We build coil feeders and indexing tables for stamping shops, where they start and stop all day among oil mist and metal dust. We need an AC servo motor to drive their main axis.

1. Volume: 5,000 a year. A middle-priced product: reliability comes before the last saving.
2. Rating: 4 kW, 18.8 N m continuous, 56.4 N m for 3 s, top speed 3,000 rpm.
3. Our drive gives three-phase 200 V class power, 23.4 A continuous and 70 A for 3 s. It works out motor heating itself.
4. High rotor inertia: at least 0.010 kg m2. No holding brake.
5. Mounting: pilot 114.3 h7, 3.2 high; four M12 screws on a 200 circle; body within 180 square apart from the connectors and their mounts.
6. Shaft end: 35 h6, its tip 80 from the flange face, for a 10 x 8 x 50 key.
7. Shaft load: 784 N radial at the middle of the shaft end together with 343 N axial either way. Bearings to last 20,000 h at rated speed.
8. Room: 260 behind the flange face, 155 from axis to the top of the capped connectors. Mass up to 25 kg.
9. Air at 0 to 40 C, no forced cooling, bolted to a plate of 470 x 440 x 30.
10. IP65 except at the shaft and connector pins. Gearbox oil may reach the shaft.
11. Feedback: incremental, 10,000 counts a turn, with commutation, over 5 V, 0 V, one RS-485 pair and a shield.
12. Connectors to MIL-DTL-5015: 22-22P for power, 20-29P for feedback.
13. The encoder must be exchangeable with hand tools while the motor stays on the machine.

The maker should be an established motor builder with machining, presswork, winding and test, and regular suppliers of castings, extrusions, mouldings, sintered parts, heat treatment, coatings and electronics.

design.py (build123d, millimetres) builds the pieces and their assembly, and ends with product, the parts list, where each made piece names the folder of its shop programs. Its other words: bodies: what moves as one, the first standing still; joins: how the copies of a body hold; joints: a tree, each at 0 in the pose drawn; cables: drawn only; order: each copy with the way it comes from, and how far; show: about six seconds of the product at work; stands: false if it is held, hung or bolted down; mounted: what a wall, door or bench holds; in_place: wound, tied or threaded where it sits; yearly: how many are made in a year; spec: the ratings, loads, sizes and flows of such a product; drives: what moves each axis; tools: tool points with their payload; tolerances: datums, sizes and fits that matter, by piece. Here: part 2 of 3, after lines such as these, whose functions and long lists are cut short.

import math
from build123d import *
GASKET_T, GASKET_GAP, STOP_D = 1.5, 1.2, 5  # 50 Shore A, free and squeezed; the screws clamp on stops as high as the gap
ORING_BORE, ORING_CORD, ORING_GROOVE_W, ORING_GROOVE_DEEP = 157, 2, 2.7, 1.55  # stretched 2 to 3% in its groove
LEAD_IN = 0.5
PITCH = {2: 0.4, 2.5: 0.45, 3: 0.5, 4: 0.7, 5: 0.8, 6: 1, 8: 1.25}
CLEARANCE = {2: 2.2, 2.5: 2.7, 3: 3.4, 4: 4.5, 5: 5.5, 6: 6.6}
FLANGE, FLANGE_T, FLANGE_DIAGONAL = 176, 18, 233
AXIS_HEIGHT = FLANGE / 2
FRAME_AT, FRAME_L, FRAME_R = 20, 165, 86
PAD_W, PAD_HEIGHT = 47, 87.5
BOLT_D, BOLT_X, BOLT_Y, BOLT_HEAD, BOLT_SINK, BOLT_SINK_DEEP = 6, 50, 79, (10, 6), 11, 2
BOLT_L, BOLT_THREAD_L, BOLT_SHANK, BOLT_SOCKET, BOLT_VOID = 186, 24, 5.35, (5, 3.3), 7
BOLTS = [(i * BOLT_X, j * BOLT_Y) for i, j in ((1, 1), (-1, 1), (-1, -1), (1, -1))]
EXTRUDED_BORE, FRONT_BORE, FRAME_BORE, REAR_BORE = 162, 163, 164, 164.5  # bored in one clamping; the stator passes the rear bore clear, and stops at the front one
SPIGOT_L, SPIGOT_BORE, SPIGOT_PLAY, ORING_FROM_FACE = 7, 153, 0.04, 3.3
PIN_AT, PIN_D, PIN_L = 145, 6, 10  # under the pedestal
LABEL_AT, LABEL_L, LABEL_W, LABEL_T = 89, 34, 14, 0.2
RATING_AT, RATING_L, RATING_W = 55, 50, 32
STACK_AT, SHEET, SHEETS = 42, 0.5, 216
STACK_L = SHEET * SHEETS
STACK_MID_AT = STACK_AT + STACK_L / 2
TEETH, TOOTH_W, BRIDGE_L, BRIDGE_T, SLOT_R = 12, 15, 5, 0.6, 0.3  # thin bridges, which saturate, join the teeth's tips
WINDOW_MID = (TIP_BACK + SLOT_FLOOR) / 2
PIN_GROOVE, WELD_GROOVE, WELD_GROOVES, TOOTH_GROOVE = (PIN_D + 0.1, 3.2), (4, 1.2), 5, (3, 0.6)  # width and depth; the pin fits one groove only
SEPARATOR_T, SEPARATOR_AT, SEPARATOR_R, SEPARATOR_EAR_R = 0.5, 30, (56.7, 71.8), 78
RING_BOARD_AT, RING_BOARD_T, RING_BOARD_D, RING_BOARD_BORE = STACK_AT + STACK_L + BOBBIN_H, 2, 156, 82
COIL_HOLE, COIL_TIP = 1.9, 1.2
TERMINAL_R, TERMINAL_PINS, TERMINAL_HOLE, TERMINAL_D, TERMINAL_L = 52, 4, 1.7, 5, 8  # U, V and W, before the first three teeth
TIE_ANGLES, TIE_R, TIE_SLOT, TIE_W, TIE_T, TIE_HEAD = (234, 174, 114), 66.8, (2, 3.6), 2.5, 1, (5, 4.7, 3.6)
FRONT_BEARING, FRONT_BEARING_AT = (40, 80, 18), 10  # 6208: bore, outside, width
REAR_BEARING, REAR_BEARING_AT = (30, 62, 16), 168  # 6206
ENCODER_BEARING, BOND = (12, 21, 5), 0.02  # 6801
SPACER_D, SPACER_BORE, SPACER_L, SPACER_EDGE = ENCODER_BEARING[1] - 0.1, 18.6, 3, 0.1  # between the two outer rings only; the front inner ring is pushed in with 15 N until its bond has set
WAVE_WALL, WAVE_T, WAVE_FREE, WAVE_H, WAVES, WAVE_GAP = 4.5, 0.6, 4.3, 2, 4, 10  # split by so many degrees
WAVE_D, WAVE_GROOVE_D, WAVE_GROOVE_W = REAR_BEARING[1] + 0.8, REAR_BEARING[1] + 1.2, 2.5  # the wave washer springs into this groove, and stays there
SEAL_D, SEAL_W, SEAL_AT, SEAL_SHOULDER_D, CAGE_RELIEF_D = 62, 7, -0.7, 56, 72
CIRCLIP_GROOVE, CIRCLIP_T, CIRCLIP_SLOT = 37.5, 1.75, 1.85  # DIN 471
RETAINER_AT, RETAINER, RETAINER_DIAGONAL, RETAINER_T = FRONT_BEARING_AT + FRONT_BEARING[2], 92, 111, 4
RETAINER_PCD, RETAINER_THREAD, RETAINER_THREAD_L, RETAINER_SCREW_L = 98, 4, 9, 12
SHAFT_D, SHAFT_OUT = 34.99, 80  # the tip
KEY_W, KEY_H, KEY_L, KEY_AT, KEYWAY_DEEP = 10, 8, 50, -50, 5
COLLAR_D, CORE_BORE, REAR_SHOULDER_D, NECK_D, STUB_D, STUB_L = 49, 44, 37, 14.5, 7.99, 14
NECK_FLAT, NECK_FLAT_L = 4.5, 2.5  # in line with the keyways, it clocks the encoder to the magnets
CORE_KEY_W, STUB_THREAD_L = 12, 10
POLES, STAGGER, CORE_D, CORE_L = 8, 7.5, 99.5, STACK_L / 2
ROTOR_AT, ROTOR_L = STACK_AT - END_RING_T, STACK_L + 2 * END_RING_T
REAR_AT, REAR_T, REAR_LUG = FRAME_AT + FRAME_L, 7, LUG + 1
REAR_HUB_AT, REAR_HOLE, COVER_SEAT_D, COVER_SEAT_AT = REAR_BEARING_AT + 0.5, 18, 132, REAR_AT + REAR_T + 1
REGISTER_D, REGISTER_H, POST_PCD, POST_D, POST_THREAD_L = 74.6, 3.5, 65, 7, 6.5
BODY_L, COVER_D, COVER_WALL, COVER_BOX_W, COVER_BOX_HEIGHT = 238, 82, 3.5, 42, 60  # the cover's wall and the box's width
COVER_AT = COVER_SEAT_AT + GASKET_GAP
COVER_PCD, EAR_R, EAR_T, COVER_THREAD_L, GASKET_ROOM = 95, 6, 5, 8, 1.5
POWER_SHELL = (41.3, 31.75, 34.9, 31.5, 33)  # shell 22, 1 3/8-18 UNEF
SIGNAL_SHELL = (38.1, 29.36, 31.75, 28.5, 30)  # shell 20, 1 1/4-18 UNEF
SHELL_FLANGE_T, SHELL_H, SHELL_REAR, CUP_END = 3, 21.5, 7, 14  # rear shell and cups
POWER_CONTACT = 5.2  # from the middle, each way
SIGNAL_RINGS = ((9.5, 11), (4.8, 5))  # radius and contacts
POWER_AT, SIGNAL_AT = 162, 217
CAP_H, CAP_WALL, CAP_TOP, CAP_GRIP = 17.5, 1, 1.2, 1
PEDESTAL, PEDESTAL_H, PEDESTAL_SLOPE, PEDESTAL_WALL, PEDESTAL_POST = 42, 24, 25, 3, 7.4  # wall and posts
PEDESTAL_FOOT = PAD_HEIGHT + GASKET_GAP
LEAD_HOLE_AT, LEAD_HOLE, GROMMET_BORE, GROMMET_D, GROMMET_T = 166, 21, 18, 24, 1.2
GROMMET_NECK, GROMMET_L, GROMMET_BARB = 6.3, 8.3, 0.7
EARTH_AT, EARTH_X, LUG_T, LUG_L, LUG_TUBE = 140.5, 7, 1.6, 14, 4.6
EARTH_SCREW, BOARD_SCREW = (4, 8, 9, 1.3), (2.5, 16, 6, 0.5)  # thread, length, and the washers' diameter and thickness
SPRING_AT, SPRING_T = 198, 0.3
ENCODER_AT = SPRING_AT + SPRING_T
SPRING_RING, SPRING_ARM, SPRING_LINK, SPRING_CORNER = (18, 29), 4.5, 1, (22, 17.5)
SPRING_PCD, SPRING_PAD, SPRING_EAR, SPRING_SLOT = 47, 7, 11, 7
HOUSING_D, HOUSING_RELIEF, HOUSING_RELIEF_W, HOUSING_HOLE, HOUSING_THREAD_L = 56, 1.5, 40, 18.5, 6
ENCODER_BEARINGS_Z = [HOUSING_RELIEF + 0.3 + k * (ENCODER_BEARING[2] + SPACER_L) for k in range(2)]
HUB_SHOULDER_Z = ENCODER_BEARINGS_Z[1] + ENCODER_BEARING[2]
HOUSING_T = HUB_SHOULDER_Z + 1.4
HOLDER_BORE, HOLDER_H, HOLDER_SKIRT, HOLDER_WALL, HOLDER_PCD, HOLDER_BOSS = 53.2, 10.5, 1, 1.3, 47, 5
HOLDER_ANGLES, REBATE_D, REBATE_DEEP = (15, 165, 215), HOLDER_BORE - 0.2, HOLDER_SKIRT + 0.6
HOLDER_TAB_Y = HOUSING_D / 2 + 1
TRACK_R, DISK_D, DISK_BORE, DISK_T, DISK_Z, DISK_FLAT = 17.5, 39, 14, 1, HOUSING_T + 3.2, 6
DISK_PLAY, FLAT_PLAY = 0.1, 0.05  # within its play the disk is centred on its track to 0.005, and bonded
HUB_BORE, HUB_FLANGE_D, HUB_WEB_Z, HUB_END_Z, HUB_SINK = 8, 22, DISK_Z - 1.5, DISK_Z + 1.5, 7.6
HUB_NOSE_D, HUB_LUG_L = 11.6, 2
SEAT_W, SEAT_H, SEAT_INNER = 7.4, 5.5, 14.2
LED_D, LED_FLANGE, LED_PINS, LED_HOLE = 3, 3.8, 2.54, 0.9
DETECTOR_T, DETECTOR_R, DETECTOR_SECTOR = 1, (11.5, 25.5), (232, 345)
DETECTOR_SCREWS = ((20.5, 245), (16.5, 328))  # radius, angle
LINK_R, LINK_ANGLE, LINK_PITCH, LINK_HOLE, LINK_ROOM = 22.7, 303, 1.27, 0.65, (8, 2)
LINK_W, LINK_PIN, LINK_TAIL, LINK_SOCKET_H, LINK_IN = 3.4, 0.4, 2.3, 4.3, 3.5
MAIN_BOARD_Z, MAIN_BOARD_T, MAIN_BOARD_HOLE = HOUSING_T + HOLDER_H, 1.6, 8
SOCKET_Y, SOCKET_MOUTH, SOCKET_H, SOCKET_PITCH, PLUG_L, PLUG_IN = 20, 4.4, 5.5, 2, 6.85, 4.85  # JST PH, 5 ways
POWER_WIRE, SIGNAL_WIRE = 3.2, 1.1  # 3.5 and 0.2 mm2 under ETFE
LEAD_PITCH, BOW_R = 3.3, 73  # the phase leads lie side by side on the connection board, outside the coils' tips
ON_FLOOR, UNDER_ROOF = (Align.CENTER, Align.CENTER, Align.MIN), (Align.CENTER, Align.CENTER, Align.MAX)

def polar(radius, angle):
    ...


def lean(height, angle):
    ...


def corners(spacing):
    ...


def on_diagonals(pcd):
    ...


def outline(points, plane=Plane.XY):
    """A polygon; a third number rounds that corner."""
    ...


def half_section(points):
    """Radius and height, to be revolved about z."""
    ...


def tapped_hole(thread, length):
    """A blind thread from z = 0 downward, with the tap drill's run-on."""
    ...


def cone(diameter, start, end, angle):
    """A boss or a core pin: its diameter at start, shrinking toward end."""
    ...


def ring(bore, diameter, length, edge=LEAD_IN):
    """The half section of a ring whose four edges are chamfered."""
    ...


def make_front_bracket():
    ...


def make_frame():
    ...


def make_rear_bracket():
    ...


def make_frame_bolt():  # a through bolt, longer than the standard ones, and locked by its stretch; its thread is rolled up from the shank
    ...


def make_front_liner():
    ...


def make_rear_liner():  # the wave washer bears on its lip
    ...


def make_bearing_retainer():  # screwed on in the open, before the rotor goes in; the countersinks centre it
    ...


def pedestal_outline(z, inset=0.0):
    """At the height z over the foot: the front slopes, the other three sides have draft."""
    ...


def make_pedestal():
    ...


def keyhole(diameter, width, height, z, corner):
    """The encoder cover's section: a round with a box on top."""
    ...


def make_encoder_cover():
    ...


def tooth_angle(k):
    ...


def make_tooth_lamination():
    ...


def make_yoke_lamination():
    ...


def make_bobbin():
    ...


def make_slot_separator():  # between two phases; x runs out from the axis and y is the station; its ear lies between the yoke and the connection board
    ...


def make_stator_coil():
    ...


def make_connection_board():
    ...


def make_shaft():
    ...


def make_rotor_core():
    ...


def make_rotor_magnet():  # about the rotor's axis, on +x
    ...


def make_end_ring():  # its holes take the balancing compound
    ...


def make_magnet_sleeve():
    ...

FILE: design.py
# ---------------------------------------------------------------- encoder
def make_encoder_housing():
    r, bore, seat, rebate, mouth = HOUSING_D / 2, (ENCODER_BEARING[1] + BOND) / 2, HUB_SHOULDER_Z, REBATE_D / 2, ENCODER_BEARINGS_Z[0]
    with BuildPart() as housing:
        revolve(half_section([(bore + mouth, 0), (r - LEAD_IN, 0), (r, LEAD_IN), (r, HOUSING_T - REBATE_DEEP), (rebate, HOUSING_T - REBATE_DEEP), (rebate, HOUSING_T - 0.3), (rebate - 0.3, HOUSING_T), (HOUSING_HOLE / 2, HOUSING_T), (HOUSING_HOLE / 2, seat), (bore, seat), (bore, mouth)]), Axis.Z)
        Box(2 * HOUSING_D, HOUSING_RELIEF_W, HOUSING_RELIEF, align=ON_FLOOR, mode=Mode.SUBTRACT)  # the spring lies on the two lands beside it
        with PolarLocations(SPRING_PCD / 2, 2, 90), Locations(Rot(180, 0, 0)):
            add(tapped_hole(3, HOUSING_THREAD_L + 0.5), mode=Mode.SUBTRACT)
        with Locations(*[(*polar(HOLDER_PCD / 2, angle), HOUSING_T) for angle in HOLDER_ANGLES]):
            add(tapped_hole(2.5, HOUSING_THREAD_L), mode=Mode.SUBTRACT)
        with Locations(*[(*polar(*place), HOUSING_T) for place in DETECTOR_SCREWS]):
            add(tapped_hole(2, HOUSING_THREAD_L - 1), mode=Mode.SUBTRACT)
        with Locations((*polar(LINK_R, LINK_ANGLE), HOUSING_T)):
            Hole(LINK_ROOM[0] / 2, LINK_ROOM[1])  # room for the board link's tails
    return housing.part


def make_encoder_spacer():
    with BuildPart() as spacer:
        revolve(half_section(ring(SPACER_BORE, SPACER_D, SPACER_L, SPACER_EDGE)), Axis.Z)
    return spacer.part


def make_encoder_shaft():  # the centre screw draws its nose onto the shoulder of the motor's shaft
    r, seat, spigot, nose, mouth = (ENCODER_BEARING[0] - BOND) / 2, HUB_SHOULDER_Z, (DISK_BORE - DISK_PLAY) / 2, HUB_NOSE_D / 2, HUB_BORE / 2 + 0.3
    with BuildPart() as hub:
        revolve(half_section([(mouth, -HUB_LUG_L), (nose, -HUB_LUG_L), (nose, 0.5), (r, 1), (r, seat), (NECK_D / 2, seat), (NECK_D / 2, HUB_WEB_Z), (HUB_FLANGE_D / 2, HUB_WEB_Z), (HUB_FLANGE_D / 2, DISK_Z), (spigot, DISK_Z), (spigot, HUB_END_Z - 0.3), (spigot - 0.3, HUB_END_Z),
                              (HUB_SINK / 2, HUB_END_Z), (HUB_SINK / 2, HUB_WEB_Z), (CLEARANCE[4] / 2, HUB_WEB_Z), (CLEARANCE[4] / 2, STUB_L + 1), (HUB_BORE / 2, STUB_L + 1), (HUB_BORE / 2, 0.3), (mouth, 0)]), Axis.Z)
        with Locations((0, NECK_FLAT + FLAT_PLAY, 0)):  # a lug is left, which lies on the flat of the motor's shaft
            Box(HUB_FLANGE_D, HUB_FLANGE_D, HUB_LUG_L, align=(Align.CENTER, Align.MAX, Align.MAX), mode=Mode.SUBTRACT)
        with Locations((0, DISK_FLAT - DISK_PLAY / 2, DISK_Z)):  # the flat that clocks the disk
            Box(HUB_FLANGE_D, HUB_FLANGE_D, HUB_END_Z, align=(Align.CENTER, Align.MIN, Align.MIN), mode=Mode.SUBTRACT)
    return hub.part


def spring_outline():
    """A cross of four arms. Slender links run from its corners to two pads on the housing and to two ears on the bracket: they bend every way, and stop turning by their length. The ears' slots trim electrical zero."""
    (a, b), block = SPRING_CORNER, SPRING_ARM + SPRING_LINK
    with BuildSketch() as leaf:
        Circle(SPRING_RING[1] / 2)
        for way in (1, -1):
            Rectangle(2 * math.hypot(a - 2, b - 2), SPRING_ARM, rotation=way * math.degrees(math.atan2(b - 2, a - 2)))
        with GridLocations(2 * a - SPRING_ARM, 2 * b - SPRING_ARM, 2, 2):
            Rectangle(block, block)
        with GridLocations(0, 2 * b, 1, 2):
            Rectangle(2 * a, SPRING_LINK)
        with GridLocations(2 * a, 0, 2, 1):
            Rectangle(SPRING_LINK, 2 * b)
        for inner, outer, angle in ((b, (SPRING_PCD + SPRING_PAD) / 2, 90), (a, POST_PCD / 2, 0)):
            with PolarLocations((inner + outer) / 2, 2, angle):
                Rectangle(outer - inner, SPRING_PAD)
        with PolarLocations(POST_PCD / 2, 2):
            Rectangle(SPRING_PAD, SPRING_EAR)
        fillet(leaf.vertices().filter_by(lambda v: abs(v.Y) > 1), 0.6)
        Circle(SPRING_RING[0] / 2, mode=Mode.SUBTRACT)
        with PolarLocations(SPRING_PCD / 2, 2, 90):
            Circle(CLEARANCE[3] / 2, mode=Mode.SUBTRACT)
        with PolarLocations(POST_PCD / 2, 2):
            SlotOverall(SPRING_SLOT, CLEARANCE[3], rotation=90, mode=Mode.SUBTRACT)
    return leaf.sketch


def make_encoder_spring():
    with BuildPart() as spring:
        extrude(spring_outline(), SPRING_T, dir=(0, 0, 1))
    return spring.part


def make_emitter_holder():  # a dust ring; z = 0 lies on the housing
    r, foot, slope = HOLDER_BORE / 2, -HOLDER_SKIRT, lean(HOLDER_H + HOLDER_SKIRT, 1)
    bosses = [polar(HOLDER_PCD / 2, angle) for angle in HOLDER_ANGLES]
    with BuildPart() as holder:
        revolve(half_section([(r, foot), (r + HOLDER_WALL, foot), (r + HOLDER_WALL + slope, HOLDER_H), (r - slope, HOLDER_H)]), Axis.Z)
        with BuildSketch(Plane.XY.offset(HOLDER_H)):
            with Locations(*[Rot(0, 0, angle) * Pos(HOLDER_PCD / 2 + 0.5, 0) for angle in HOLDER_ANGLES]):
                RectangleRounded(HOLDER_BOSS + 1.6, HOLDER_BOSS + 0.6, 2)
        extrude(amount=-HOLDER_H, taper=1)
        with BuildSketch(Plane.XY.offset(HOLDER_H)):  # a tab keeps the gate's mark clear of the board
            with Locations((0, HOLDER_TAB_Y - 1)):
                RectangleRounded(4, 2, 0.5)
        extrude(amount=-1.5, taper=1)
        # the emitter's seat hangs over the disk
        with BuildSketch(Plane.XY.offset(HOLDER_H)):
            with Locations((0, -(SEAT_INNER + r + 0.9) / 2)):
                RectangleRounded(SEAT_W, r + 0.9 - SEAT_INNER, 1)
        extrude(amount=-SEAT_H, taper=1)
        with BuildSketch(Plane.XY.offset(HOLDER_H)):
            with Locations((0, -r + 2.9)):
                RectangleRounded(SEAT_W - 2.8, 5.2, 0.8)
        extrude(amount=1.4 - SEAT_H, taper=1, mode=Mode.SUBTRACT)
        with Locations((0, -TRACK_R)):
            add(cone(LED_D + 0.3, HOLDER_H, HOLDER_H - SEAT_H, 1), mode=Mode.SUBTRACT)
            add(cone(LED_FLANGE + 0.3, HOLDER_H, HOLDER_H - 1, 1), mode=Mode.SUBTRACT)
        with Locations(*bosses):
            add(cone(CLEARANCE[2.5] + 0.3, HOLDER_H, 0, 0.6), mode=Mode.SUBTRACT)
    return holder.part


def link_pins():
    """The ten pins between the two encoder boards, odd ones in the inner row."""
    return [tuple(Vector(LINK_R + (k % 2 - 0.5) * LINK_PITCH, (2 - k // 2) * LINK_PITCH).rotate(Axis.Z, LINK_ANGLE))[:2] for k in range(10)]


def detector_outline():
    start, end = DETECTOR_SECTOR
    with BuildSketch() as sector:
        Circle(DETECTOR_R[1])
        Circle(DETECTOR_R[0], mode=Mode.SUBTRACT)
        Polygon((0, 0), *[polar(HOUSING_D, angle) for angle in (start, (start + end) / 2, end)], align=None, mode=Mode.INTERSECT)
        fillet(sector.vertices(), 1)
    return sector.sketch


def make_detector_board():
    with BuildPart() as board:
        extrude(detector_outline(), DETECTOR_T)
        with Locations(*[polar(*place) for place in DETECTOR_SCREWS]):
            Hole(CLEARANCE[2] / 2)
        with Locations(*link_pins()):
            Hole(LINK_HOLE / 2)
    return board.part


def make_encoder_board():
    with BuildPart() as board:
        Cylinder(HOUSING_D / 2, MAIN_BOARD_T, align=ON_FLOOR)
        Hole(MAIN_BOARD_HOLE / 2)  # for the key of the centre screw
        with Locations(*[polar(HOLDER_PCD / 2, angle) for angle in HOLDER_ANGLES]):
            Hole(CLEARANCE[2.5] / 2)
        with Locations(*link_pins()):
            Hole(LINK_HOLE / 2)
        with Locations((0, -TRACK_R)), GridLocations(LED_PINS, 0, 2, 1):
            Hole(LED_HOLE / 2)
    return board.part


# ---------------------------------------------------------------- gaskets, grommet and caps
def gasket(section):
    with BuildPart() as sheet:
        extrude(section, GASKET_T, dir=(0, 0, 1))
    return sheet.part


def receptacle_gasket_outline(shell):
    with BuildSketch() as section:
        RectangleRounded(shell[1] + 9.8, shell[1] + 9.8, 3)
        Circle(shell[4] / 2, mode=Mode.SUBTRACT)
        with Locations(*corners(shell[1])):
            Circle(STOP_D / 2 + 0.15, mode=Mode.SUBTRACT)
    return section.sketch


def make_power_gasket():
    return gasket(receptacle_gasket_outline(POWER_SHELL))


def make_signal_gasket():
    return gasket(receptacle_gasket_outline(SIGNAL_SHELL))


def make_pedestal_gasket():
    with BuildSketch() as section:
        add(pedestal_outline(0))
        with BuildSketch(mode=Mode.SUBTRACT):
            add(pedestal_outline(0, PEDESTAL_WALL + 0.2))
            with Locations(*corners(POWER_SHELL[1] + 1.4)):
                RectangleRounded(11.2, 11.2, 4, mode=Mode.SUBTRACT)
        with Locations(*corners(POWER_SHELL[1])):
            Circle(STOP_D / 2 + 0.15, mode=Mode.SUBTRACT)
    return gasket(section.sketch)


def make_cover_gasket():
    with BuildSketch() as section:
        add(keyhole(COVER_D, COVER_BOX_W, COVER_BOX_HEIGHT, 0, 3.5))
        add(keyhole(COVER_D - 2 * COVER_WALL + 0.4, COVER_BOX_W - 2 * COVER_WALL, COVER_BOX_HEIGHT - 5, 0, 2.4), mode=Mode.SUBTRACT)
    return gasket(section.sketch)


def make_lead_grommet():  # z = 0 lies on the frame, and its barb catches under the wall
    a, b = GROMMET_BORE / 2, LEAD_HOLE / 2
    with BuildPart() as grommet:
        revolve(half_section([(a, -GROMMET_L, 0.5), (b - 0.3, -GROMMET_L), (b + GROMMET_BARB, -GROMMET_NECK - 0.4), (b, -GROMMET_NECK), (b, 0), (GROMMET_D / 2, 0), (GROMMET_D / 2, GROMMET_T), (a, GROMMET_T, 0.8)]), Axis.Z)
    return grommet.part


def dust_cap(shell):
    """z = 0 lies on the receptacle's rim; the taper grips the thread's crests."""
    r, mouth = (shell[2] - CAP_GRIP) / 2, CAP_TOP - CAP_H
    opening = r + lean(-mouth, 0.7)
    with BuildPart() as cap:
        revolve(half_section([(0, 0), (r, 0, 1.8), (opening, mouth), (opening + CAP_WALL, mouth), (r + CAP_WALL, CAP_TOP, 2.7), (0, CAP_TOP)]), Axis.Z)
    return cap.part


def make_power_cap():
    return dust_cap(POWER_SHELL)


def make_signal_cap():
    return dust_cap(SIGNAL_SHELL)


# ---------------------------------------------------------------- bought parts
def cap_screw(d, length):  # ISO 4762
    head, key = 1.5 * d + 1, d - 1
    with BuildPart() as screw:
        revolve(half_section([(0, -length), (0.4 * d, -length), (d / 2, 0.1 * d - length), (d / 2, 0), (head / 2, 0), (head / 2, 0.9 * d), (head / 2 - 0.1 * d, d), (0, d)]), Axis.Z)
        with BuildSketch(Plane.XY.offset(d)):
            RegularPolygon(key / 2, 6, major_radius=False)
        extrude(amount=-0.55 * d, mode=Mode.SUBTRACT)
    return screw.part


def countersunk_screw(d, length):  # ISO 10642
    with BuildPart() as screw:
        revolve(half_section([(0, -length), (0.4 * d, -length), (d / 2, 0.1 * d - length), (d / 2, -0.62 * d), (1.12 * d, 0), (0, 0)]), Axis.Z)
        with BuildSketch():
            RegularPolygon(0.625 * d / 2, 6, major_radius=False)
        extrude(amount=-0.4 * d, mode=Mode.SUBTRACT)
    return screw.part


def pan_screw(d, length):  # ISO 7045
    head, high = {2: (4, 1.6), 2.5: (5, 2.1), 3: (5.6, 2.4), 4: (8, 3.1)}[d]
    with BuildPart() as screw:
        revolve(half_section([(0, -length), (0.38 * d, -length), (d / 2, 0.12 * d - length), (d / 2, 0), (head / 2, 0), (head / 2, high, 0.55 * high), (0, high)]), Axis.Z)
        with BuildSketch(Plane.XY.offset(high)):
            Rectangle(d, d / 4)
            Rectangle(d / 4, d)
        extrude(amount=-high / 2, mode=Mode.SUBTRACT)
    return screw.part


def washer_screw(d, length, outside, thickness):
    with BuildPart() as screw:
        Cylinder(outside / 2, thickness, align=ON_FLOOR)
        with Locations((0, 0, thickness)):
            add(pan_screw(d, length))
    return screw.part


def ball_track(bore, outside, width, play=0.0):
    with BuildPart() as track:
        with Locations((0, 0, width / 2)):
            Torus((bore + outside) / 4, 0.15 * (outside - bore) + play)
    return track.part


def inner_ring(bore, outside, width):
    with BuildPart() as race:
        revolve(half_section(ring(bore, bore + 0.32 * (outside - bore), width, min(1, width / 16))), Axis.Z)
        add(ball_track(bore, outside, width, 0.05), mode=Mode.SUBTRACT)
    return race.part


def outer_ring(bore, outside, width):
    a, land, b, edge = (bore + 0.32 * (outside - bore)) / 2 + 0.05, (bore + 0.7 * (outside - bore)) / 2, outside / 2, min(1, width / 16)
    with BuildPart() as race:
        revolve(half_section([(a, 0.3), (land, 0.3), (land, 0), (b - edge, 0), (b, edge), (b, width - edge), (b - edge, width), (land, width), (land, width - 0.3), (a, width - 0.3)]), Axis.Z)
        add(ball_track(bore, outside, width))
    return race.part


def make_oil_seal():  # DIN 3760 AS; z = 0 is its closed back, toward the bearing; the sprung lip faces the driven machine's oil
    r, h, w = FRONT_BEARING[0] / 2, (SEAL_D - FRONT_BEARING[0]) / 2, SEAL_W
    case = [(0.93, 0), (1, 0.1), (1, 0.9), (0.93, 1), (0.76, 1), (0.72, 0.95), (0.72, 0.28)]
    lips = [(0.3, 0.28), (0.25, 0.42), (0.3, 0.56), (0.4, 0.6), (0.4, 0.72), (0.3, 0.76), (0.36, 0.8), (0.36, 0.88), (0.3, 0.95), (0.23, 0.95), (0, 0.72), (0.205, 0.28), (0.21, 0.18), (0, 0.1), (0, 0.04), (0.22, 0)]
    with BuildPart() as seal:
        revolve(half_section([(r + a * h, b * w) for a, b in case] + [(r + a * w, b * w) for a, b in lips]), Axis.Z)
    return seal.part


def make_wave_washer():
    wave = (WAVE_H - WAVE_T) / 2
    angles = range(WAVE_GAP // 2, 360, 5)
    rims = [Edge.make_spline([(*polar(r, a), wave - wave * math.cos(math.radians(WAVES * a))) for a in angles]) for r in (WAVE_D / 2 - WAVE_WALL, WAVE_D / 2)]
    with BuildPart() as spring:
        extrude(Face.make_surface_from_curves(*rims), amount=WAVE_T, dir=(0, 0, 1))
    return spring.part


def make_shaft_circlip():
    r, wide, lug, gap = CIRCLIP_GROOVE / 2, 4.4, 6, 5.6
    with BuildPart() as circlip:
        with BuildSketch():
            with Locations((0, 0.2 * wide)):
                Circle(r + 0.8 * wide)
            with Locations((0, -r)):
                Rectangle(gap + 10, 2 * lug)
            Circle(r + lug, mode=Mode.INTERSECT)
            Circle(r, mode=Mode.SUBTRACT)
            with Locations((0, -r)):
                Rectangle(gap, 3 * lug, mode=Mode.SUBTRACT)
            with PolarLocations(r + 3.5, 2, 256, 56):
                Circle(1.25, mode=Mode.SUBTRACT)
        extrude(amount=CIRCLIP_T)
    return circlip.part


def parallel_key(width, length):  # DIN 6885 A
    with BuildPart() as key:
        with BuildSketch():
            SlotOverall(length, width)
        extrude(amount=KEY_H)
        chamfer(key.edges().group_by(Axis.Z)[0] + key.edges().group_by(Axis.Z)[-1], 0.5)
    return key.part


def o_ring(bore):  # for a frame bore, as it lies stretched in its groove
    with BuildPart() as seal:
        Torus(bore / 2 - ORING_GROOVE_DEEP + ORING_CORD / 2, ORING_CORD / 2)
    return seal.part


def make_stator_pin():  # ISO 8752, as driven in
    r, wall = PIN_D / 2, PIN_D / 5
    with BuildPart() as pin:
        revolve(half_section([(r - wall, 0), (r - 0.3, 0), (r, wall), (r, PIN_L - wall), (r - 0.3, PIN_L), (r - wall, PIN_L)]), Axis.Z)
        with Locations((r, 0)):
            Box(PIN_D, 0.6, PIN_L, align=ON_FLOOR, mode=Mode.SUBTRACT)
    return pin.part


def signal_contacts():
    return [polar(r, k * 360 / count) for r, count in SIGNAL_RINGS for k in range(count)] + [(0, 0)]


def receptacle(shell, contacts, pin, cup):
    """z = 0 is the flange's seat: threaded barrel with its key and pins above, the contacts' crimp barrels below."""
    flange, spacing, thread, rear, _ = shell
    with BuildPart() as socket:
        with BuildSketch():
            RectangleRounded(flange, flange, 4)
            with Locations(*corners(spacing)):
                Circle(1.6, mode=Mode.SUBTRACT)
        extrude(amount=SHELL_FLANGE_T)
        revolve(half_section([(0, -SHELL_REAR), (rear / 2, -SHELL_REAR), (rear / 2, SHELL_FLANGE_T), (thread / 2, SHELL_FLANGE_T), (thread / 2, SHELL_H - 1.2), (thread / 2 - 1.2, SHELL_H), (thread / 2 - 2.3, SHELL_H), (thread / 2 - 2.3, 7), (0, 7)]), Axis.Z)
        with Locations((2.5 - thread / 2, 0, 7)):
            Box(2, 2.2, SHELL_H - 9, align=ON_FLOOR)
        with Locations(*[(x, y, -CUP_END) for x, y in contacts]):
            Cylinder(cup / 2, CUP_END, align=ON_FLOOR)
            Cylinder(pin / 2, CUP_END + SHELL_H - 3, align=ON_FLOOR)
            Cylinder(cup / 2 - 0.4, 4, align=ON_FLOOR, mode=Mode.SUBTRACT)
    return socket.part


def make_power_receptacle():
    return receptacle(POWER_SHELL, corners(2 * POWER_CONTACT), 3.6, 5.2)


def make_signal_receptacle():
    return receptacle(SIGNAL_SHELL, signal_contacts(), 1.6, 2.6)


def make_phase_terminal():  # a crimp barrel along y on two solder pins
    with BuildPart() as terminal:
        Box(3, TERMINAL_L, 1, align=ON_FLOOR)
        with Locations((0, 0, TERMINAL_D / 2 + 0.4)):
            Cylinder(TERMINAL_D / 2, TERMINAL_L, rotation=(90, 0, 0))
            Cylinder(POWER_WIRE / 2 + 0.1, TERMINAL_L, rotation=(90, 0, 0), mode=Mode.SUBTRACT)
        with Locations(*[(0, way * TERMINAL_PINS / 2, -RING_BOARD_T - COIL_TIP) for way in (1, -1)]):
            Cylinder(TERMINAL_HOLE / 2 - 0.1, RING_BOARD_T + COIL_TIP, align=ON_FLOOR)
    return terminal.part


def make_cable_tie():  # through its slot, over the leads and round the connection board's edge; x runs out from the axis
    inner, outer, high = TIE_R + TIE_T / 2, RING_BOARD_D / 2 + 0.05, RING_BOARD_T + POWER_WIRE
    with BuildPart() as tie:
        extrude(outline([(inner - TIE_T, -TIE_T, TIE_T), (outer + TIE_T, -TIE_T, TIE_T), (outer + TIE_T, high + TIE_T, 2), (inner - TIE_T, high + TIE_T)], Plane.XZ), TIE_W / 2, both=True)
        with Locations((inner, 0, RING_BOARD_T)):
            Box(TIE_HEAD[2], TIE_HEAD[1], TIE_HEAD[0], align=(Align.MAX, Align.CENTER, Align.MIN))
        extrude(outline([(inner, 0), (outer, 0), (outer, high, 1), (inner, high)], Plane.XZ), TIE_W, both=True, mode=Mode.SUBTRACT)
    return tie.part


def make_earth_lug():
    with BuildPart() as lug:
        with BuildSketch():
            Circle(4)
            with Locations((4, 0)):
                Rectangle(8, LUG_TUBE - 0.6)
            Circle(2.15, mode=Mode.SUBTRACT)
        extrude(amount=LUG_T)
        with BuildSketch(Plane.YZ.offset(LUG_L)):
            with Locations((0, LUG_TUBE / 2 + 0.1)):
                Circle(LUG_TUBE / 2)
                Circle(POWER_WIRE / 2 + 0.1, mode=Mode.SUBTRACT)
        extrude(amount=-7)
    return lug.part


def make_code_disk():  # its index and commutation tracks are set out from the flat in its bore
    with BuildPart() as disk:
        with BuildSketch():
            Circle(DISK_D / 2)
            with BuildSketch(mode=Mode.SUBTRACT):
                Circle(DISK_BORE / 2)
                split(bisect_by=Plane.XZ.offset(-DISK_FLAT), keep=Keep.TOP)
        extrude(amount=DISK_T)
    return disk.part


def make_emitter():  # its flange stands on z = 0
    with BuildPart() as led:
        revolve(half_section([(0, 0), (LED_FLANGE / 2, 0), (LED_FLANGE / 2, 1), (LED_D / 2, 1), (LED_D / 2, 5.15, 1.4), (0, 5.15)]), Axis.Z)
        with Locations((0, 0, -MAIN_BOARD_T - 1)), GridLocations(LED_PINS, 0, 2, 1):
            Box(0.5, 0.5, MAIN_BOARD_T + 1, align=ON_FLOOR)
    return led.part


def make_board_link():  # a stacking header; z = 0 lies on the detector board
    mouth = HOLDER_H - DETECTOR_T - LINK_SOCKET_H
    with BuildPart() as header:
        for z in (0, mouth - 1.5):
            with Locations((0, 0, z)):
                Box(LINK_W, 5 * LINK_PITCH, 1, align=ON_FLOOR)
        with Locations((0, 0, -LINK_TAIL)), GridLocations(LINK_PITCH, LINK_PITCH, 2, 5):
            Box(LINK_PIN, LINK_PIN, LINK_TAIL + mouth + LINK_IN, align=ON_FLOOR)
    return header.part

def make_link_socket():  # it hangs under z = 0, the encoder board's underside; its springs are drawn as holes that fit the pins
    with BuildPart() as socket:
        Box(LINK_W, 5 * LINK_PITCH, LINK_SOCKET_H, align=UNDER_ROOF)
        with GridLocations(LINK_PITCH, LINK_PITCH, 2, 5):
            Box(LINK_PIN, LINK_PIN, LINK_TAIL, align=ON_FLOOR)
            with Locations((0, 0, -LINK_SOCKET_H)):
                Box(LINK_PIN, LINK_PIN, LINK_IN + 0.5, align=ON_FLOOR, mode=Mode.SUBTRACT)
    return socket.part


def make_harness_socket():  # its mouth is toward +y, with a slot for the plug's key
    with BuildPart() as socket:
        with Locations((0, SOCKET_MOUTH - 3, 0)):
            Box(13.9, 6, SOCKET_H, align=ON_FLOOR)
        with Locations((0, SOCKET_MOUTH - PLUG_IN / 2, 0.5)):
            Box(11.9, PLUG_IN, SOCKET_H - 1.1, align=ON_FLOOR, mode=Mode.SUBTRACT)
            Box(5.1, PLUG_IN, SOCKET_H, align=ON_FLOOR, mode=Mode.SUBTRACT)
    return socket.part


def make_harness_plug():  # in the socket's coordinates
    with BuildPart() as plug:
        with Locations((0, SOCKET_MOUTH - PLUG_IN + PLUG_L / 2, 0.5)):
            Box(11.9, PLUG_L, SOCKET_H - 1.1, align=ON_FLOOR)
            Box(5, PLUG_L, SOCKET_H - 0.5, align=ON_FLOOR)
        with Locations((0, SOCKET_MOUTH - PLUG_IN + PLUG_L, SOCKET_H / 2)), GridLocations(SOCKET_PITCH, 0, 5, 1):
            Box(1.4, 3, 2, mode=Mode.SUBTRACT)
    return plug.part


def make_caution_label():  # on the side band, about the motor's axis
    with BuildPart() as label:
        with BuildSketch(Plane.YZ):
            RectangleRounded(LABEL_W, LABEL_L, 0.8)
        extrude(amount=-FLANGE)
        Cylinder(FRAME_R + LABEL_T, 2 * LABEL_L, mode=Mode.INTERSECT)
        Cylinder(FRAME_R, 2 * LABEL_L, mode=Mode.SUBTRACT)
    return label.part


def make_rating_plate():
    with BuildPart() as label:
        with BuildSketch():
            RectangleRounded(RATING_L, RATING_W, 2)
        extrude(amount=LABEL_T)
    return label.part


# ---------------------------------------------------------------- places
def station(at, x=0.0, y=0.0, z=0.0):
    """On the motor's axis, or x and y off it; z is added to the station."""
    return Location(Plane((at + z, x, AXIS_HEIGHT + y), x_dir=(0, 1, 0), z_dir=(1, 0, 0)))


def on_top(at, height, along=0.0, across=0.0):
    """Upright, at a height over the motor's axis."""
    return Pos(at + along, across, AXIS_HEIGHT + height)


OVER = Rot(0, 180, 0)
SQUEEZE = (GASKET_GAP - GASKET_T) / 2
POWER_SEAT = PEDESTAL_FOOT + PEDESTAL_H + GASKET_GAP
SIGNAL_SEAT = COVER_BOX_HEIGHT + GASKET_GAP
KEYED = Rot(0, 0, -90)  # the rotor stands with its keys to the far side
CORES = [station(STACK_MID_AT - CORE_L / 2) * KEYED, station(STACK_MID_AT + CORE_L / 2) * KEYED * OVER]
MAGNET_PLACES = [place * Rot(0, 0, 90 + STAGGER / 2 + k * 360 / POLES) for place in CORES for k in range(POLES)]
BOARD_TURN = 180  # the terminals lie across from the pedestal: drawn taut, the leads reach out of it
RING_BOARD = station(RING_BOARD_AT) * Rot(0, 0, BOARD_TURN)
LINK = Pos(*polar(LINK_R, LINK_ANGLE)) * Rot(0, 0, LINK_ANGLE)
SHELL_SCREWS = [on_top(at, seat + SHELL_FLANGE_T, x, y) for at, seat, shell in ((POWER_AT, POWER_SEAT, POWER_SHELL), (SIGNAL_AT, SIGNAL_SEAT, SIGNAL_SHELL)) for x, y in corners(shell[1])]
EARTH = on_top(EARTH_AT, PAD_HEIGHT, 0, EARTH_X)
TOOTH_PLACES = [station(STACK_MID_AT) * Rot(0, 0, tooth_angle(k)) * Pos(WINDOW_MID, 0) for k in range(TEETH)]
BOARD_TOP_AT = ENCODER_AT + MAIN_BOARD_Z + MAIN_BOARD_T
BOARD_SCREWS = [station(BOARD_TOP_AT, *polar(HOLDER_PCD / 2, angle)) for angle in HOLDER_ANGLES]

if __name__ == "__main__":
    teeth, yoke, bobbin, coil, separator = make_tooth_lamination(), make_yoke_lamination(), make_bobbin(), make_stator_coil(), make_slot_separator()
    core, magnet, end_ring, terminal, tie = make_rotor_core(), make_rotor_magnet(), make_end_ring(), make_phase_terminal(), make_cable_tie()
    frame_bolt, small_inner, small_outer = make_frame_bolt(), inner_ring(*ENCODER_BEARING), outer_ring(*ENCODER_BEARING)
    assembly = Compound(children=[
        station(0) * make_front_bracket(),  # Front bracket-1
        station(FRAME_AT) * make_frame(),  # Frame-1
        station(REAR_AT) * make_rear_bracket(),  # Rear bracket-1
        *[station(REAR_AT + REAR_T - BOLT_SINK_DEEP, x, y) * frame_bolt for x, y in BOLTS],  # Frame bolt
        station(FRAME_AT + ORING_FROM_FACE) * o_ring(FRONT_BORE),  # Front O-ring-1
        station(REAR_AT - ORING_FROM_FACE) * o_ring(REAR_BORE),  # Rear O-ring-1
        station(LABEL_AT) * make_caution_label(),  # Caution label-1
        on_top(RATING_AT, PAD_HEIGHT) * make_rating_plate(),  # Rating plate-1
        *[station(STACK_AT + k * SHEET) * teeth for k in range(SHEETS)],  # Tooth lamination
        *[station(STACK_AT + k * SHEET) * yoke for k in range(SHEETS)],  # Yoke lamination
        *[place * bobbin for place in TOOTH_PLACES],  # Bobbin
        *[place * coil for place in TOOTH_PLACES],  # Stator coil
        *[station(0) * Rot(0, 0, tooth_angle(k + 0.5)) * Rot(90, 0, 0) * Pos(0, 0, -SEPARATOR_T / 2) * separator for k in range(TEETH)],  # Slot separator
        RING_BOARD * make_connection_board(),  # Connection board-1
        *[RING_BOARD * Rot(0, 0, tooth_angle(k) - 90) * Pos(0, TERMINAL_R, RING_BOARD_T) * terminal for k in range(3)],  # Phase terminal
        *[RING_BOARD * Rot(0, 0, angle) * tie for angle in TIE_ANGLES],  # Cable tie
        on_top(PIN_AT, FRAME_BORE / 2 - PIN_GROOVE[1] + 0.3) * make_stator_pin(),  # Stator pin-1
        station(0) * KEYED * make_shaft(),  # Shaft-1
        on_top(KEY_AT, 0, 0, SHAFT_D / 2 - KEYWAY_DEEP) * Rot(-90, 0, 0) * parallel_key(KEY_W, KEY_L),  # Shaft key-1
        on_top(STACK_MID_AT, 0, 0, CORE_BORE / 2 - KEYWAY_DEEP) * Rot(-90, 0, 0) * parallel_key(CORE_KEY_W, STACK_L),  # Core key-1
        *[place * core for place in CORES],  # Rotor core
        *[place * magnet for place in MAGNET_PLACES],  # Rotor magnet
        *[station(at) * end_ring for at in (ROTOR_AT, STACK_AT + STACK_L)],  # End ring
        station(ROTOR_AT + LEAD_IN) * make_magnet_sleeve(),  # Magnet sleeve-1
        station(FRONT_BEARING_AT) * make_front_liner(),  # Front liner-1
        station(FRONT_BEARING_AT) * inner_ring(*FRONT_BEARING),  # Front bearing inner ring-1
        station(FRONT_BEARING_AT) * outer_ring(*FRONT_BEARING),  # Front bearing outer ring-1
        station(FRONT_BEARING_AT - CIRCLIP_T) * make_shaft_circlip(),  # Shaft circlip-1
        station(RETAINER_AT) * make_bearing_retainer(),  # Bearing retainer-1
        *[station(RETAINER_AT + RETAINER_T, x, y) * countersunk_screw(RETAINER_THREAD, RETAINER_SCREW_L) for x, y in on_diagonals(RETAINER_PCD)],  # Retainer screw, thread lock
        station(SEAL_AT + SEAL_W) * OVER * make_oil_seal(),  # Oil seal-1
        station(REAR_BEARING_AT) * make_rear_liner(),  # Rear liner-1
        station(REAR_BEARING_AT) * inner_ring(*REAR_BEARING),  # Rear bearing inner ring-1
        station(REAR_BEARING_AT) * outer_ring(*REAR_BEARING),  # Rear bearing outer ring-1
        station(REAR_BEARING_AT + REAR_BEARING[2]) * make_wave_washer(),  # Wave washer-1
        on_top(LEAD_HOLE_AT, PAD_HEIGHT) * make_lead_grommet(),  # Lead grommet-1
        EARTH * make_earth_lug(),  # Earth lug-1
        EARTH * Pos(0, 0, LUG_T) * washer_screw(*EARTH_SCREW),  # Earth screw-1
        on_top(POWER_AT, PAD_HEIGHT + SQUEEZE) * make_pedestal_gasket(),  # Pedestal gasket-1
        on_top(POWER_AT, PEDESTAL_FOOT) * make_pedestal(),  # Pedestal-1
        on_top(POWER_AT, POWER_SEAT - GASKET_GAP + SQUEEZE) * make_power_gasket(),  # Power gasket-1
        on_top(POWER_AT, POWER_SEAT) * make_power_receptacle(),  # Power receptacle-1
        *[place * pan_screw(3, 35) for place in SHELL_SCREWS[:4]],  # Pedestal screw, thread lock
        on_top(POWER_AT, POWER_SEAT + SHELL_H) * make_power_cap(),  # Power cap-1
        station(ENCODER_AT) * make_encoder_housing(),  # Encoder housing-1
        *[station(ENCODER_AT + z) * small_inner for z in ENCODER_BEARINGS_Z],  # Encoder bearing inner ring
        *[station(ENCODER_AT + z) * small_outer for z in ENCODER_BEARINGS_Z],  # Encoder bearing outer ring
        station(ENCODER_AT + ENCODER_BEARINGS_Z[1] - SPACER_L) * make_encoder_spacer(),  # Encoder spacer-1
        station(ENCODER_AT) * KEYED * make_encoder_shaft(),  # Encoder shaft-1
        station(ENCODER_AT + HUB_WEB_Z) * cap_screw(4, 12),  # Centre screw, thread lock-1
        station(ENCODER_AT + DISK_Z) * KEYED * make_code_disk(),  # Encoder disk-1
        station(SPRING_AT) * make_encoder_spring(),  # Encoder spring-1
        *[station(SPRING_AT, 0, way * SPRING_PCD / 2) * OVER * pan_screw(3, 6) for way in (1, -1)],  # Spring screw, thread lock
        *[station(ENCODER_AT, way * POST_PCD / 2) * pan_screw(3, 6) for way in (1, -1)],  # Spring screw, thread lock
        station(ENCODER_AT + HOUSING_T) * make_detector_board(),  # Detector board-1
        *[station(ENCODER_AT + HOUSING_T + DETECTOR_T, *polar(*place)) * pan_screw(2, 5) for place in DETECTOR_SCREWS],  # Detector screw, thread lock
        station(ENCODER_AT + HOUSING_T + DETECTOR_T) * LINK * make_board_link(),  # Board link-1
        station(ENCODER_AT + MAIN_BOARD_Z) * LINK * make_link_socket(),  # Link socket-1
        station(ENCODER_AT + HOUSING_T) * make_emitter_holder(),  # Emitter holder-1
        station(ENCODER_AT + MAIN_BOARD_Z, 0, -TRACK_R) * OVER * make_emitter(),  # Emitter-1
        station(ENCODER_AT + MAIN_BOARD_Z) * make_encoder_board(),  # Encoder board-1
        *[place * washer_screw(*BOARD_SCREW) for place in BOARD_SCREWS],  # Board screw, thread lock
        station(BOARD_TOP_AT, 0, SOCKET_Y) * make_harness_socket(),  # Harness socket-1
        station(BOARD_TOP_AT, 0, SOCKET_Y) * make_harness_plug(),  # Harness plug-1
        station(COVER_SEAT_AT + SQUEEZE) * make_cover_gasket(),  # Cover gasket-1
        station(COVER_AT) * make_encoder_cover(),  # Encoder cover-1
        *[station(COVER_AT + EAR_T, x, y) * cap_screw(4, 12) for x, y in on_diagonals(COVER_PCD)],  # Cover screw, thread lock
        on_top(SIGNAL_AT, COVER_BOX_HEIGHT + SQUEEZE) * make_signal_gasket(),  # Signal gasket-1
        on_top(SIGNAL_AT, SIGNAL_SEAT) * make_signal_receptacle(),  # Signal receptacle-1
        *[place * pan_screw(3, 10) for place in SHELL_SCREWS[4:]],  # Receptacle screw, thread lock
        on_top(SIGNAL_AT, SIGNAL_SEAT + SHELL_H) * make_signal_cap(),  # Signal cap-1
    ])


# ---------------------------------------------------------------- product
def copies(name, first, last):
    return [f"{name}-{k}" for k in range(first, last + 1)]


def locked(name, first, last):
    return copies(f"{name} screw, thread lock", first, last)


def made(folder, material, finish, **more):
    return {"folder": folder, "material": material, "finish": finish, **more}


def bought(name, material, finish, grams, **more):
    return {"bought": name, "material": material, "finish": finish, "grams": grams, **more}


def male_thread(d, length):
    return [{"male": True, "d": d, "pitch": PITCH[d], "from": [0, 0, 0], "to": [0, 0, -length]}]


def sealing_screw(length):
    return bought(f"self-sealing pan head screw M3 x {length}, with captive nitrile O-ring", "steel", "blackened steel", round(0.4 + 0.045 * length, 1), threads=male_thread(3, length))


def screw_set(sizes, washers, grams):
    d, length, _, thickness = sizes
    return bought(f"pan head screw M{d} x {length}, with captive {washers}", "steel", "zinc steel", grams, threads=male_thread(d, length - thickness))


def put(names, way, travel):
    return {"put": [names] if isinstance(names, str) else names, "from": way, "travel": travel}


def fit(diameter, z, size, **more):
    return {"at": [0, -diameter / 2, z], "size": size, **more}


def face(diameter, z, place):
    return {"at": [0, -diameter / 2, z], "place": place}


def spigot_fits(bore, at, way):
    return [fit(bore - SPIGOT_PLAY, at + way * (SPIGOT_L - 1.5), "js7"), fit(bore - 2 * ORING_GROOVE_DEEP, at + way * ORING_FROM_FACE, "h9", ra=1.6, position=0.05)]


def lead(d, colour, *points):
    """Through points of station, across and height over the axis, each with its direction."""
    return {"d": d, "finish": f"{colour} plastic", "through": [["housing", [s, x, AXIS_HEIGHT + y], list(way)] for (s, x, y), way in points]}


def phase_lead(k, colour, cup):
    """Down through the grommet, along its own lane on the connection board under the ties, and in between two coil tips to its terminal."""
    side, toward, lying = (1 - k) * LEAD_PITCH, tooth_angle(k) + BOARD_TURN - 360, RING_BOARD_AT + RING_BOARD_T + POWER_WIRE / 2
    lane, mouth = BOW_R + side, TERMINAL_R + TERMINAL_L / 2
    bend = (lane**2 - mouth**2) / (2 * lane)
    turn_in = math.degrees(math.atan2(bend, mouth))

    def behind_board(at, out, across, angle, heading):
        return (at, *tuple(Vector(out, across).rotate(Axis.Z, angle))[:2]), (0, *polar(1, angle + heading))

    return lead(POWER_WIRE, colour, ((POWER_AT + cup[0] * POWER_CONTACT, cup[1] * POWER_CONTACT, POWER_CUPS), (0.3 * (cup[0] < 0), 0, -1)), ((lying, 1.15 * side, FRAME_BORE / 2), (0.5, 0, -1)),
                behind_board(lying + 3, lane - 4, 0, 77, -85), *[behind_board(lying, lane, 0, angle, -90) for angle in range(TIE_ANGLES[0] + BOARD_TURN - 360, round(toward + turn_in), -30)],
                behind_board(lying, lane, 0, toward + turn_in, -90), behind_board(BARREL_AT, mouth + polar(bend, 45)[0], bend - polar(bend, 45)[1], toward, -135), behind_board(BARREL_AT, mouth, 0, toward, 180))


def earth_lead():
    """A loop round the phase leads gives it its slack."""
    low = PAD_HEIGHT + GROMMET_T + POWER_WIRE / 2 + 0.1
    return lead(POWER_WIRE, "green", ((EARTH_AT + LUG_L, EARTH_X, PAD_HEIGHT + LUG_TUBE / 2 + 0.1), REAR), ((LEAD_HOLE_AT + 1, 10.5, low), REAR), ((LEAD_HOLE_AT + 12, -0.5, low), NEAR),
                ((LEAD_HOLE_AT + 1, -11.5, low), (-1, 0.05, 0.05)), ((POWER_AT - POWER_CONTACT, -POWER_CONTACT, POWER_CUPS), (-0.3, 0.4, 1)))


def signal_lead(k, colour):
    """A hairpin over the encoder, long enough to draw the cover 50 back and reach the plug."""
    (along, across), x, mouth = signal_contacts()[k % SIGNAL_RINGS[0][1]], k * SOCKET_PITCH, SOCKET_Y + SOCKET_MOUTH - PLUG_IN + PLUG_L
    low, high, turn = mouth + 5, SIGNAL_CUPS - 5.5, SPRING_AT + 6
    return lead(SIGNAL_WIRE, colour, ((BOARD_TOP_AT + SOCKET_H / 2, x, mouth), UP), ((BOARD_TOP_AT + SOCKET_H / 2 - 5, x, low), FRONT), ((turn, x, low), FRONT), ((turn - 5, x, (low + high) / 2), UP),
                ((turn, x, high), REAR), ((SIGNAL_AT + along - 5.5, across, high), REAR), ((SIGNAL_AT + along, across, SIGNAL_CUPS), UP))


REAR, FRONT, UP, DOWN, FAR, NEAR = [1, 0, 0], [-1, 0, 0], [0, 0, 1], [0, 0, -1], [0, 1, 0], [0, -1, 0]
PAINT = "#17181b paint"
STAR, YOKE, MAGNETS = copies("Tooth lamination", 1, SHEETS), copies("Yoke lamination", 1, SHEETS), copies("Rotor magnet", 1, 2 * POLES)
BOBBINS, COILS, TIES = copies("Bobbin", 1, TEETH), copies("Stator coil", 1, TEETH), copies("Cable tie", 1, len(TIE_ANGLES))
POWER_CUPS, SIGNAL_CUPS = POWER_SEAT - CUP_END, SIGNAL_SEAT - CUP_END
BARREL_AT = RING_BOARD_AT + RING_BOARD_T + TERMINAL_D / 2 + 0.4
BEARING_6208, BEARING_6206 = "deep-groove ball bearing 6208-2RS C3, 40 x 80 x 18", "deep-groove ball bearing 6206-2RS C3, 30 x 62 x 16"

product = {
    "name": "AC servo motor 4 kW, 200 V, high inertia, with incremental encoder",
    "yearly": 5000,
    "pieces": {
        "Front bracket": made("front_bracket", "aluminium A380", PAINT),
        "Frame": made("frame", "aluminium 6063-T6", PAINT),
        "Rear bracket": made("rear_bracket", "aluminium A380", PAINT),
        "Pedestal": made("pedestal", "aluminium A380", PAINT),
        "Encoder cover": made("encoder_cover", "aluminium A380", PAINT),
        "Frame bolt": made("frame_bolt", "bolt steel 23MnB4", "blackened steel", threads=[{"male": True, "d": BOLT_D, "pitch": PITCH[BOLT_D], "from": [0, 0, BOLT_THREAD_L - BOLT_L], "to": [0, 0, -BOLT_L]}]),
        "Front liner": made("front_liner", "steel C45", "bright steel"),
        "Rear liner": made("rear_liner", "steel C45", "bright steel"),
        "Bearing retainer": made("bearing_retainer", "structural steel S355", "zinc steel"),
        "Tooth lamination": made("tooth_lamination", "electrical steel M400-50A", "dark steel"),
        "Yoke lamination": made("yoke_lamination", "electrical steel M400-50A", "dark steel"),
        "Bobbin": made("bobbin", "PPS-GF40", "#b9a67e plastic", set=True),
        "Slot separator": made("slot_separator", "PET", "#e8e2cf plastic"),
        "Stator coil": made("stator_coil", "copper", "copper", flexible=True),
        "Connection board": made("connection_board", "FR4", "green plastic"),
        "Shaft": made("shaft", "steel C45", "bright steel"),
        "Rotor core": made("rotor_core", "sintered steel", "steel"),
        "End ring": made("end_ring", "sintered stainless steel", "stainless steel"),
        "Magnet sleeve": made("magnet_sleeve", "stainless steel 304", "stainless steel"),
        "Encoder housing": made("encoder_housing", "aluminium 6061-T6", "aluminium"),
        "Encoder shaft": made("encoder_shaft", "stainless steel 303", "stainless steel"),
        "Encoder spacer": made("encoder_spacer", "stainless steel 303", "stainless steel"),
        "Encoder spring": made("encoder_spring", "stainless spring steel 301", "stainless steel"),
        "Emitter holder": made("emitter_holder", "PBT-GF30 V0", "black plastic"),
        "Detector board": made("detector_board", "FR4", "green plastic"),
        "Encoder board": made("encoder_board", "FR4", "green plastic"),
        "Pedestal gasket": made("pedestal_gasket", "rubber NBR", "black rubber"),
        "Power gasket": made("power_gasket", "rubber NBR", "black rubber"),
        "Cover gasket": made("cover_gasket", "rubber NBR", "black rubber"),
        "Signal gasket": made("signal_gasket", "rubber NBR", "black rubber"),
        "Lead grommet": made("lead_grommet", "silicone", "black rubber"),
        "Power cap": made("power_cap", "TPE", "#1c1d20 plastic"),
        "Signal cap": made("signal_cap", "TPE", "#1c1d20 plastic"),
        "Rotor magnet": bought("sintered NdFeB arc magnet N45UH, 54 x 38 x 5, nickel plated", "neodymium magnet", "nickel", 63),
        "Front bearing inner ring": bought(BEARING_6208, "bearing steel 100Cr6", "bright steel", 120),
        "Front bearing outer ring": bought(BEARING_6208, "bearing steel 100Cr6", "bright steel", 250),
        "Rear bearing inner ring": bought(BEARING_6206, "bearing steel 100Cr6", "bright steel", 65),
        "Rear bearing outer ring": bought(BEARING_6206, "bearing steel 100Cr6", "bright steel", 135),
        "Encoder bearing inner ring": {"bought": "BEARING 6801"},
        "Encoder bearing outer ring": {"bought": "BEARING 6801"},
        "Oil seal": bought("rotary shaft seal 40 x 62 x 7, type AS, FKM", "rubber FKM", "black rubber", 27),
        **{f"{end} O-ring": bought(f"O-ring {ORING_BORE} x {ORING_CORD}, NBR 70", "rubber NBR", "black rubber", 1.9) for end in ("Front", "Rear")},
        "Wave washer": bought(f"split wave spring washer for bearing 6206, {WAVE_WALL} x {WAVE_T}, {WAVE_FREE} high, 170 N at {WAVE_H}", "spring steel", "bright steel", 3.8, flexible=True),
        "Shaft circlip": bought("shaft circlip DIN 471 40 x 1.75, groove 37.5 x 1.85", "spring steel", "blackened spring steel", 6, flexible=True),
        "Shaft key": bought("parallel key DIN6885 A 10 x 8 x 50, steel C45", "steel C45", "bright steel", 30),
        "Core key": bought("parallel key DIN6885 A 12 x 8 x 108, steel C45, length to order", "steel C45", "bright steel", 79),
        "Stator pin": bought(f"slotted spring pin ISO 8752 {PIN_D} x {PIN_L}, heavy duty, 26.04 kN", "spring steel", "blackened spring steel", 1.3),
        "Retainer screw, thread lock": {"bought": f"ISO10642 M{RETAINER_THREAD}x{RETAINER_SCREW_L}", "finish": "blackened steel"},
        "Cover screw, thread lock": {"bought": "ISO4762 M4x12", "finish": "blackened steel"},
        "Centre screw, thread lock": {"bought": "ISO4762 M4x12"},
        "Earth screw": screw_set(EARTH_SCREW, "spring washer and plain washer", 2),
        "Pedestal screw, thread lock": sealing_screw(35),
        "Receptacle screw, thread lock": sealing_screw(10),
        "Spring screw, thread lock": {"bought": "ISO7045 M3x6"},
        "Detector screw, thread lock": {"bought": "ISO7045 M2x5"},
        "Board screw, thread lock": screw_set(BOARD_SCREW, "spring washer", 0.8),  # the washer keeps its load as the emitter holder settles
        "Power receptacle": bought("circular connector to MIL-DTL-5015, 22-22P, box receptacle, 4 crimp pins that latch in from behind, 46 A, 500 V", "aluminium", PAINT, 62),
        "Signal receptacle": bought("circular connector MS3102A20-29P, box receptacle, 17 pins, 13 A", "aluminium", PAINT, 46),
        "Phase terminal": bought("crimp terminal for boards, 4 mm2, 35 A", "copper, tinned", "tin", 1.1),
        "Cable tie": bought("cable tie 2.5 x 100, PA46 for 150 C, 80 N", "PA46", "white plastic", 0.2, flexible=True),
        "Earth lug": bought("bare ring terminal 4 mm2, M4", "copper, tinned", "tin", 1.4),
        "Encoder disk": bought("glass code disk 39 x 14 x 1 with a flat in its bore, 2500 lines, index and commutation tracks", "glass", "clear", 2.6),
        "Emitter": bought("point-source infrared LED 3 mm with collimating lens, 850 nm, 20 mA", "epoxy", "clear", 0.1),
        "Board link": bought("stacking pin header 2x5, 1.27 mm pitch, 1 A", "brass", "black plastic", 0.3),
        "Link socket": bought("socket strip for boards 2x5, 1.27 mm pitch, 4.3 high, 1 A", "brass", "black plastic", 0.1),
        "Harness socket": bought("socket JST S5B-PH-SM4-TB, 5 ways, 2 A", "PA6", "white plastic", 0.5),
        "Harness plug": bought("keyed plug JST PHR-5, 5 ways, 2 A", "PA6", "white plastic", 0.3),
        "Caution label": bought("self-adhesive PET label 34 x 14", "PET", "#e4dfe6 plastic", 0.1),
        "Rating plate": bought("self-adhesive PET label 50 x 32", "PET", "#d0d2d4 plastic", 0.4),
    },
    "bodies": {
        "housing": [],
        "rotor": ["Shaft-1", "Shaft key-1", "Core key-1", "Rotor core-1", "Rotor core-2", *MAGNETS, "End ring-1", "End ring-2", "Magnet sleeve-1", "Front bearing inner ring-1", "Rear bearing inner ring-1", "Shaft circlip-1",
                  "Encoder shaft-1", "Encoder bearing inner ring-1", "Encoder bearing inner ring-2", "Encoder disk-1", *locked("Centre", 1, 1)],
    },
    "joins": [
        *[[a, b, "weld"] for stack in (STAR, YOKE) for a, b in zip(stack, stack[1:])],  # laser seams along the grooves
        *[[STAR[k], YOKE[k], "press"] for k in (0, -1)],  # the yoke goes on warm; listed for the end sheets
        *[[YOKE[k], "Frame-1", "press"] for k in (0, -1)],  # every sheet has this fit, and epoxy set in it at 130 C keeps it tight when warm; listed for the end sheets
        ["Stator pin-1", "Frame-1", "press"],
        *[[name, "Connection board-1", "solder"] for name in COILS + copies("Phase terminal", 1, 3)],
        *[[name, "Connection board-1", "stake"] for name in BOBBINS],
        *[[name, "Connection board-1", "tie"] for name in TIES],
        *[[name, "Shaft-1", "press"] for name in ("Shaft key-1", "Core key-1", "Rotor core-1", "Rotor core-2", "End ring-1", "End ring-2", "Front bearing inner ring-1", "Rear bearing inner ring-1")],  # cores and end rings go on warm; a sleeve bears on each inner ring as it is pressed
        *[[name, f"Rotor core-{k // POLES + 1}", "glue"] for k, name in enumerate(MAGNETS)],
        *[["Magnet sleeve-1", name, "glue"] for name in copies("End ring", 1, 2)],  # the same resin bonds it to every magnet
        ["Shaft circlip-1", "Shaft-1", "snap"],
        ["Front liner-1", "Front bracket-1", "press"],  # each liner is finish-bored after fitting, and the bracket washed
        ["Rear liner-1", "Rear bracket-1", "press"],
        ["Wave washer-1", "Rear liner-1", "snap"],
        ["Oil seal-1", "Front bracket-1", "press"],  # its rubber rim is sold 0.3 over the bore, and drawn as fitted
        ["Lead grommet-1", "Frame-1", "snap"],
        *[[name, "Encoder shaft-1", "glue"] for name in copies("Encoder bearing inner ring", 1, 2)],
        *[[name, "Encoder housing-1", "glue"] for name in copies("Encoder bearing outer ring", 1, 2)],
        ["Encoder disk-1", "Encoder shaft-1", "glue"],
        ["Board link-1", "Detector board-1", "solder"],
        *[[name, "Encoder board-1", "solder"] for name in ("Link socket-1", "Emitter-1", "Harness socket-1")],
        ["Harness plug-1", "Harness socket-1", "press"],  # held by its contacts and a friction detent
        ["Power cap-1", "Power receptacle-1", "press"],
        ["Signal cap-1", "Signal receptacle-1", "press"],
        ["Caution label-1", "Frame-1", "glue"],
        ["Rating plate-1", "Frame-1", "glue"],
    ],
    "joints": [{"name": "shaft", "type": "hinge", "on": "housing", "moves": "rotor", "at": [0, 0, AXIS_HEIGHT], "axis": FRONT}],
    "drives": [{"joint": "shaft", "by": ["Stator coil-1", "Rotor core-1"], "rated": 18.8, "peak": 56.4, "speed": 18000, "brake": False}],
    "tools": [{"on": "Shaft-1", "at": [-SHAFT_OUT / 2, 0, AXIS_HEIGHT], "payload_kg": 80}],
    # Supply, all from the separate drive, whose contactor and dynamic brake are the stop circuit:
    #   three phases, 200 V, 23.4 A rated, 70 A for 3 s, fused in the drive: power receptacle A, B, C - leads U, V, W - phase terminals - connection board - coils, in star
    #   earth: power receptacle D - earth lead - lug and screw on the frame
    #   5 V, 0.1 A, and the RS-485 pair: signal receptacle - harness - encoder board - link socket - board link - detector board; the detector's light control feeds the emitter back through the link
    "cables": [  # crimped at both ends; only the signal leads are soldered and sleeved in their cups
        *[phase_lead(k, colour, cup) for k, (colour, cup) in enumerate((("red", (-1, 1)), ("white", (1, 1)), ("black", (1, -1))))],
        earth_lead(),
        *[signal_lead(k, colour) for k, colour in zip(range(2, -3, -1), ("white", "black", "blue", "purple", "green"))],  # 5 V, 0 V, data, data inverted, shield
    ],
    "order": [
        {"group": "connections", "steps": [{"put": ["Connection board-1"]}, put(copies("Phase terminal", 1, 3), REAR, 10)]},
        *[{"group": name, "steps": [{"put": stack[:1]}, *[put(sheet, REAR, 2) for sheet in stack[1:]]]} for name, stack in (("star", STAR), ("yoke", YOKE))],
        *[{"group": f"pole {k + 1}", "steps": [{"put": [BOBBINS[k]]}, {"put": [COILS[k]], "in_place": "wound"}]} for k in range(TEETH)],
        {"group": "stator", "steps": [
            {"put": ["@star"]}, *[put(f"@pole {k + 1}", list(place.x_axis.direction), 20) for k, place in enumerate(TOOTH_PLACES)],
            put("@yoke", FRONT, 133), put(copies("Slot separator", 1, TEETH), REAR, 143), put("@connections", REAR, 10)]},
        {"group": "wound frame", "steps": [  # the pin goes in first, and clocks the stator as it slides into the warm frame; the leads' slack is drawn back and tied through the open rear end
            {"put": ["Frame-1"]}, put("Stator pin-1", UP, 10), put("@stator", REAR, 168), put("Lead grommet-1", UP, 10),
            put("Earth lug-1", UP, 10), put("Earth screw-1", UP, 10),
            put("Pedestal gasket-1", UP, 10), put("Pedestal-1", UP, 10), put("Power gasket-1", UP, 5), put("Power receptacle-1", UP, 20), put(locked("Pedestal", 1, 4), UP, 40),
            {"put": TIES, "in_place": "tied"}]},
        {"group": "rotor", "steps": [
            {"put": ["Shaft-1"]}, put("End ring-1", REAR, 183), put("Core key-1", FAR, 10), put("Rotor core-1", REAR, 173), put("Rotor core-2", REAR, 119), put("End ring-2", REAR, 65),
            *[put(name, list(place.x_axis.direction), 8) for name, place in zip(MAGNETS, MAGNET_PLACES)], put("Magnet sleeve-1", REAR, 183),
            put(["Rear bearing inner ring-1", "Rear bearing outer ring-1"], REAR, 50)]},
        {"group": "rear end", "steps": [{"put": ["Rear bracket-1"]}, put("Rear liner-1", FRONT, 25), put("Rear O-ring-1", FRONT, 20), put("Wave washer-1", FRONT, 25)]},
        {"group": "detector", "steps": [{"put": ["Detector board-1"]}, put("Board link-1", REAR, 5)]},
        {"group": "main board", "steps": [{"put": ["Encoder board-1"]}, put(["Emitter-1", "Link socket-1"], FRONT, 5), put("Harness socket-1", REAR, 5)]},
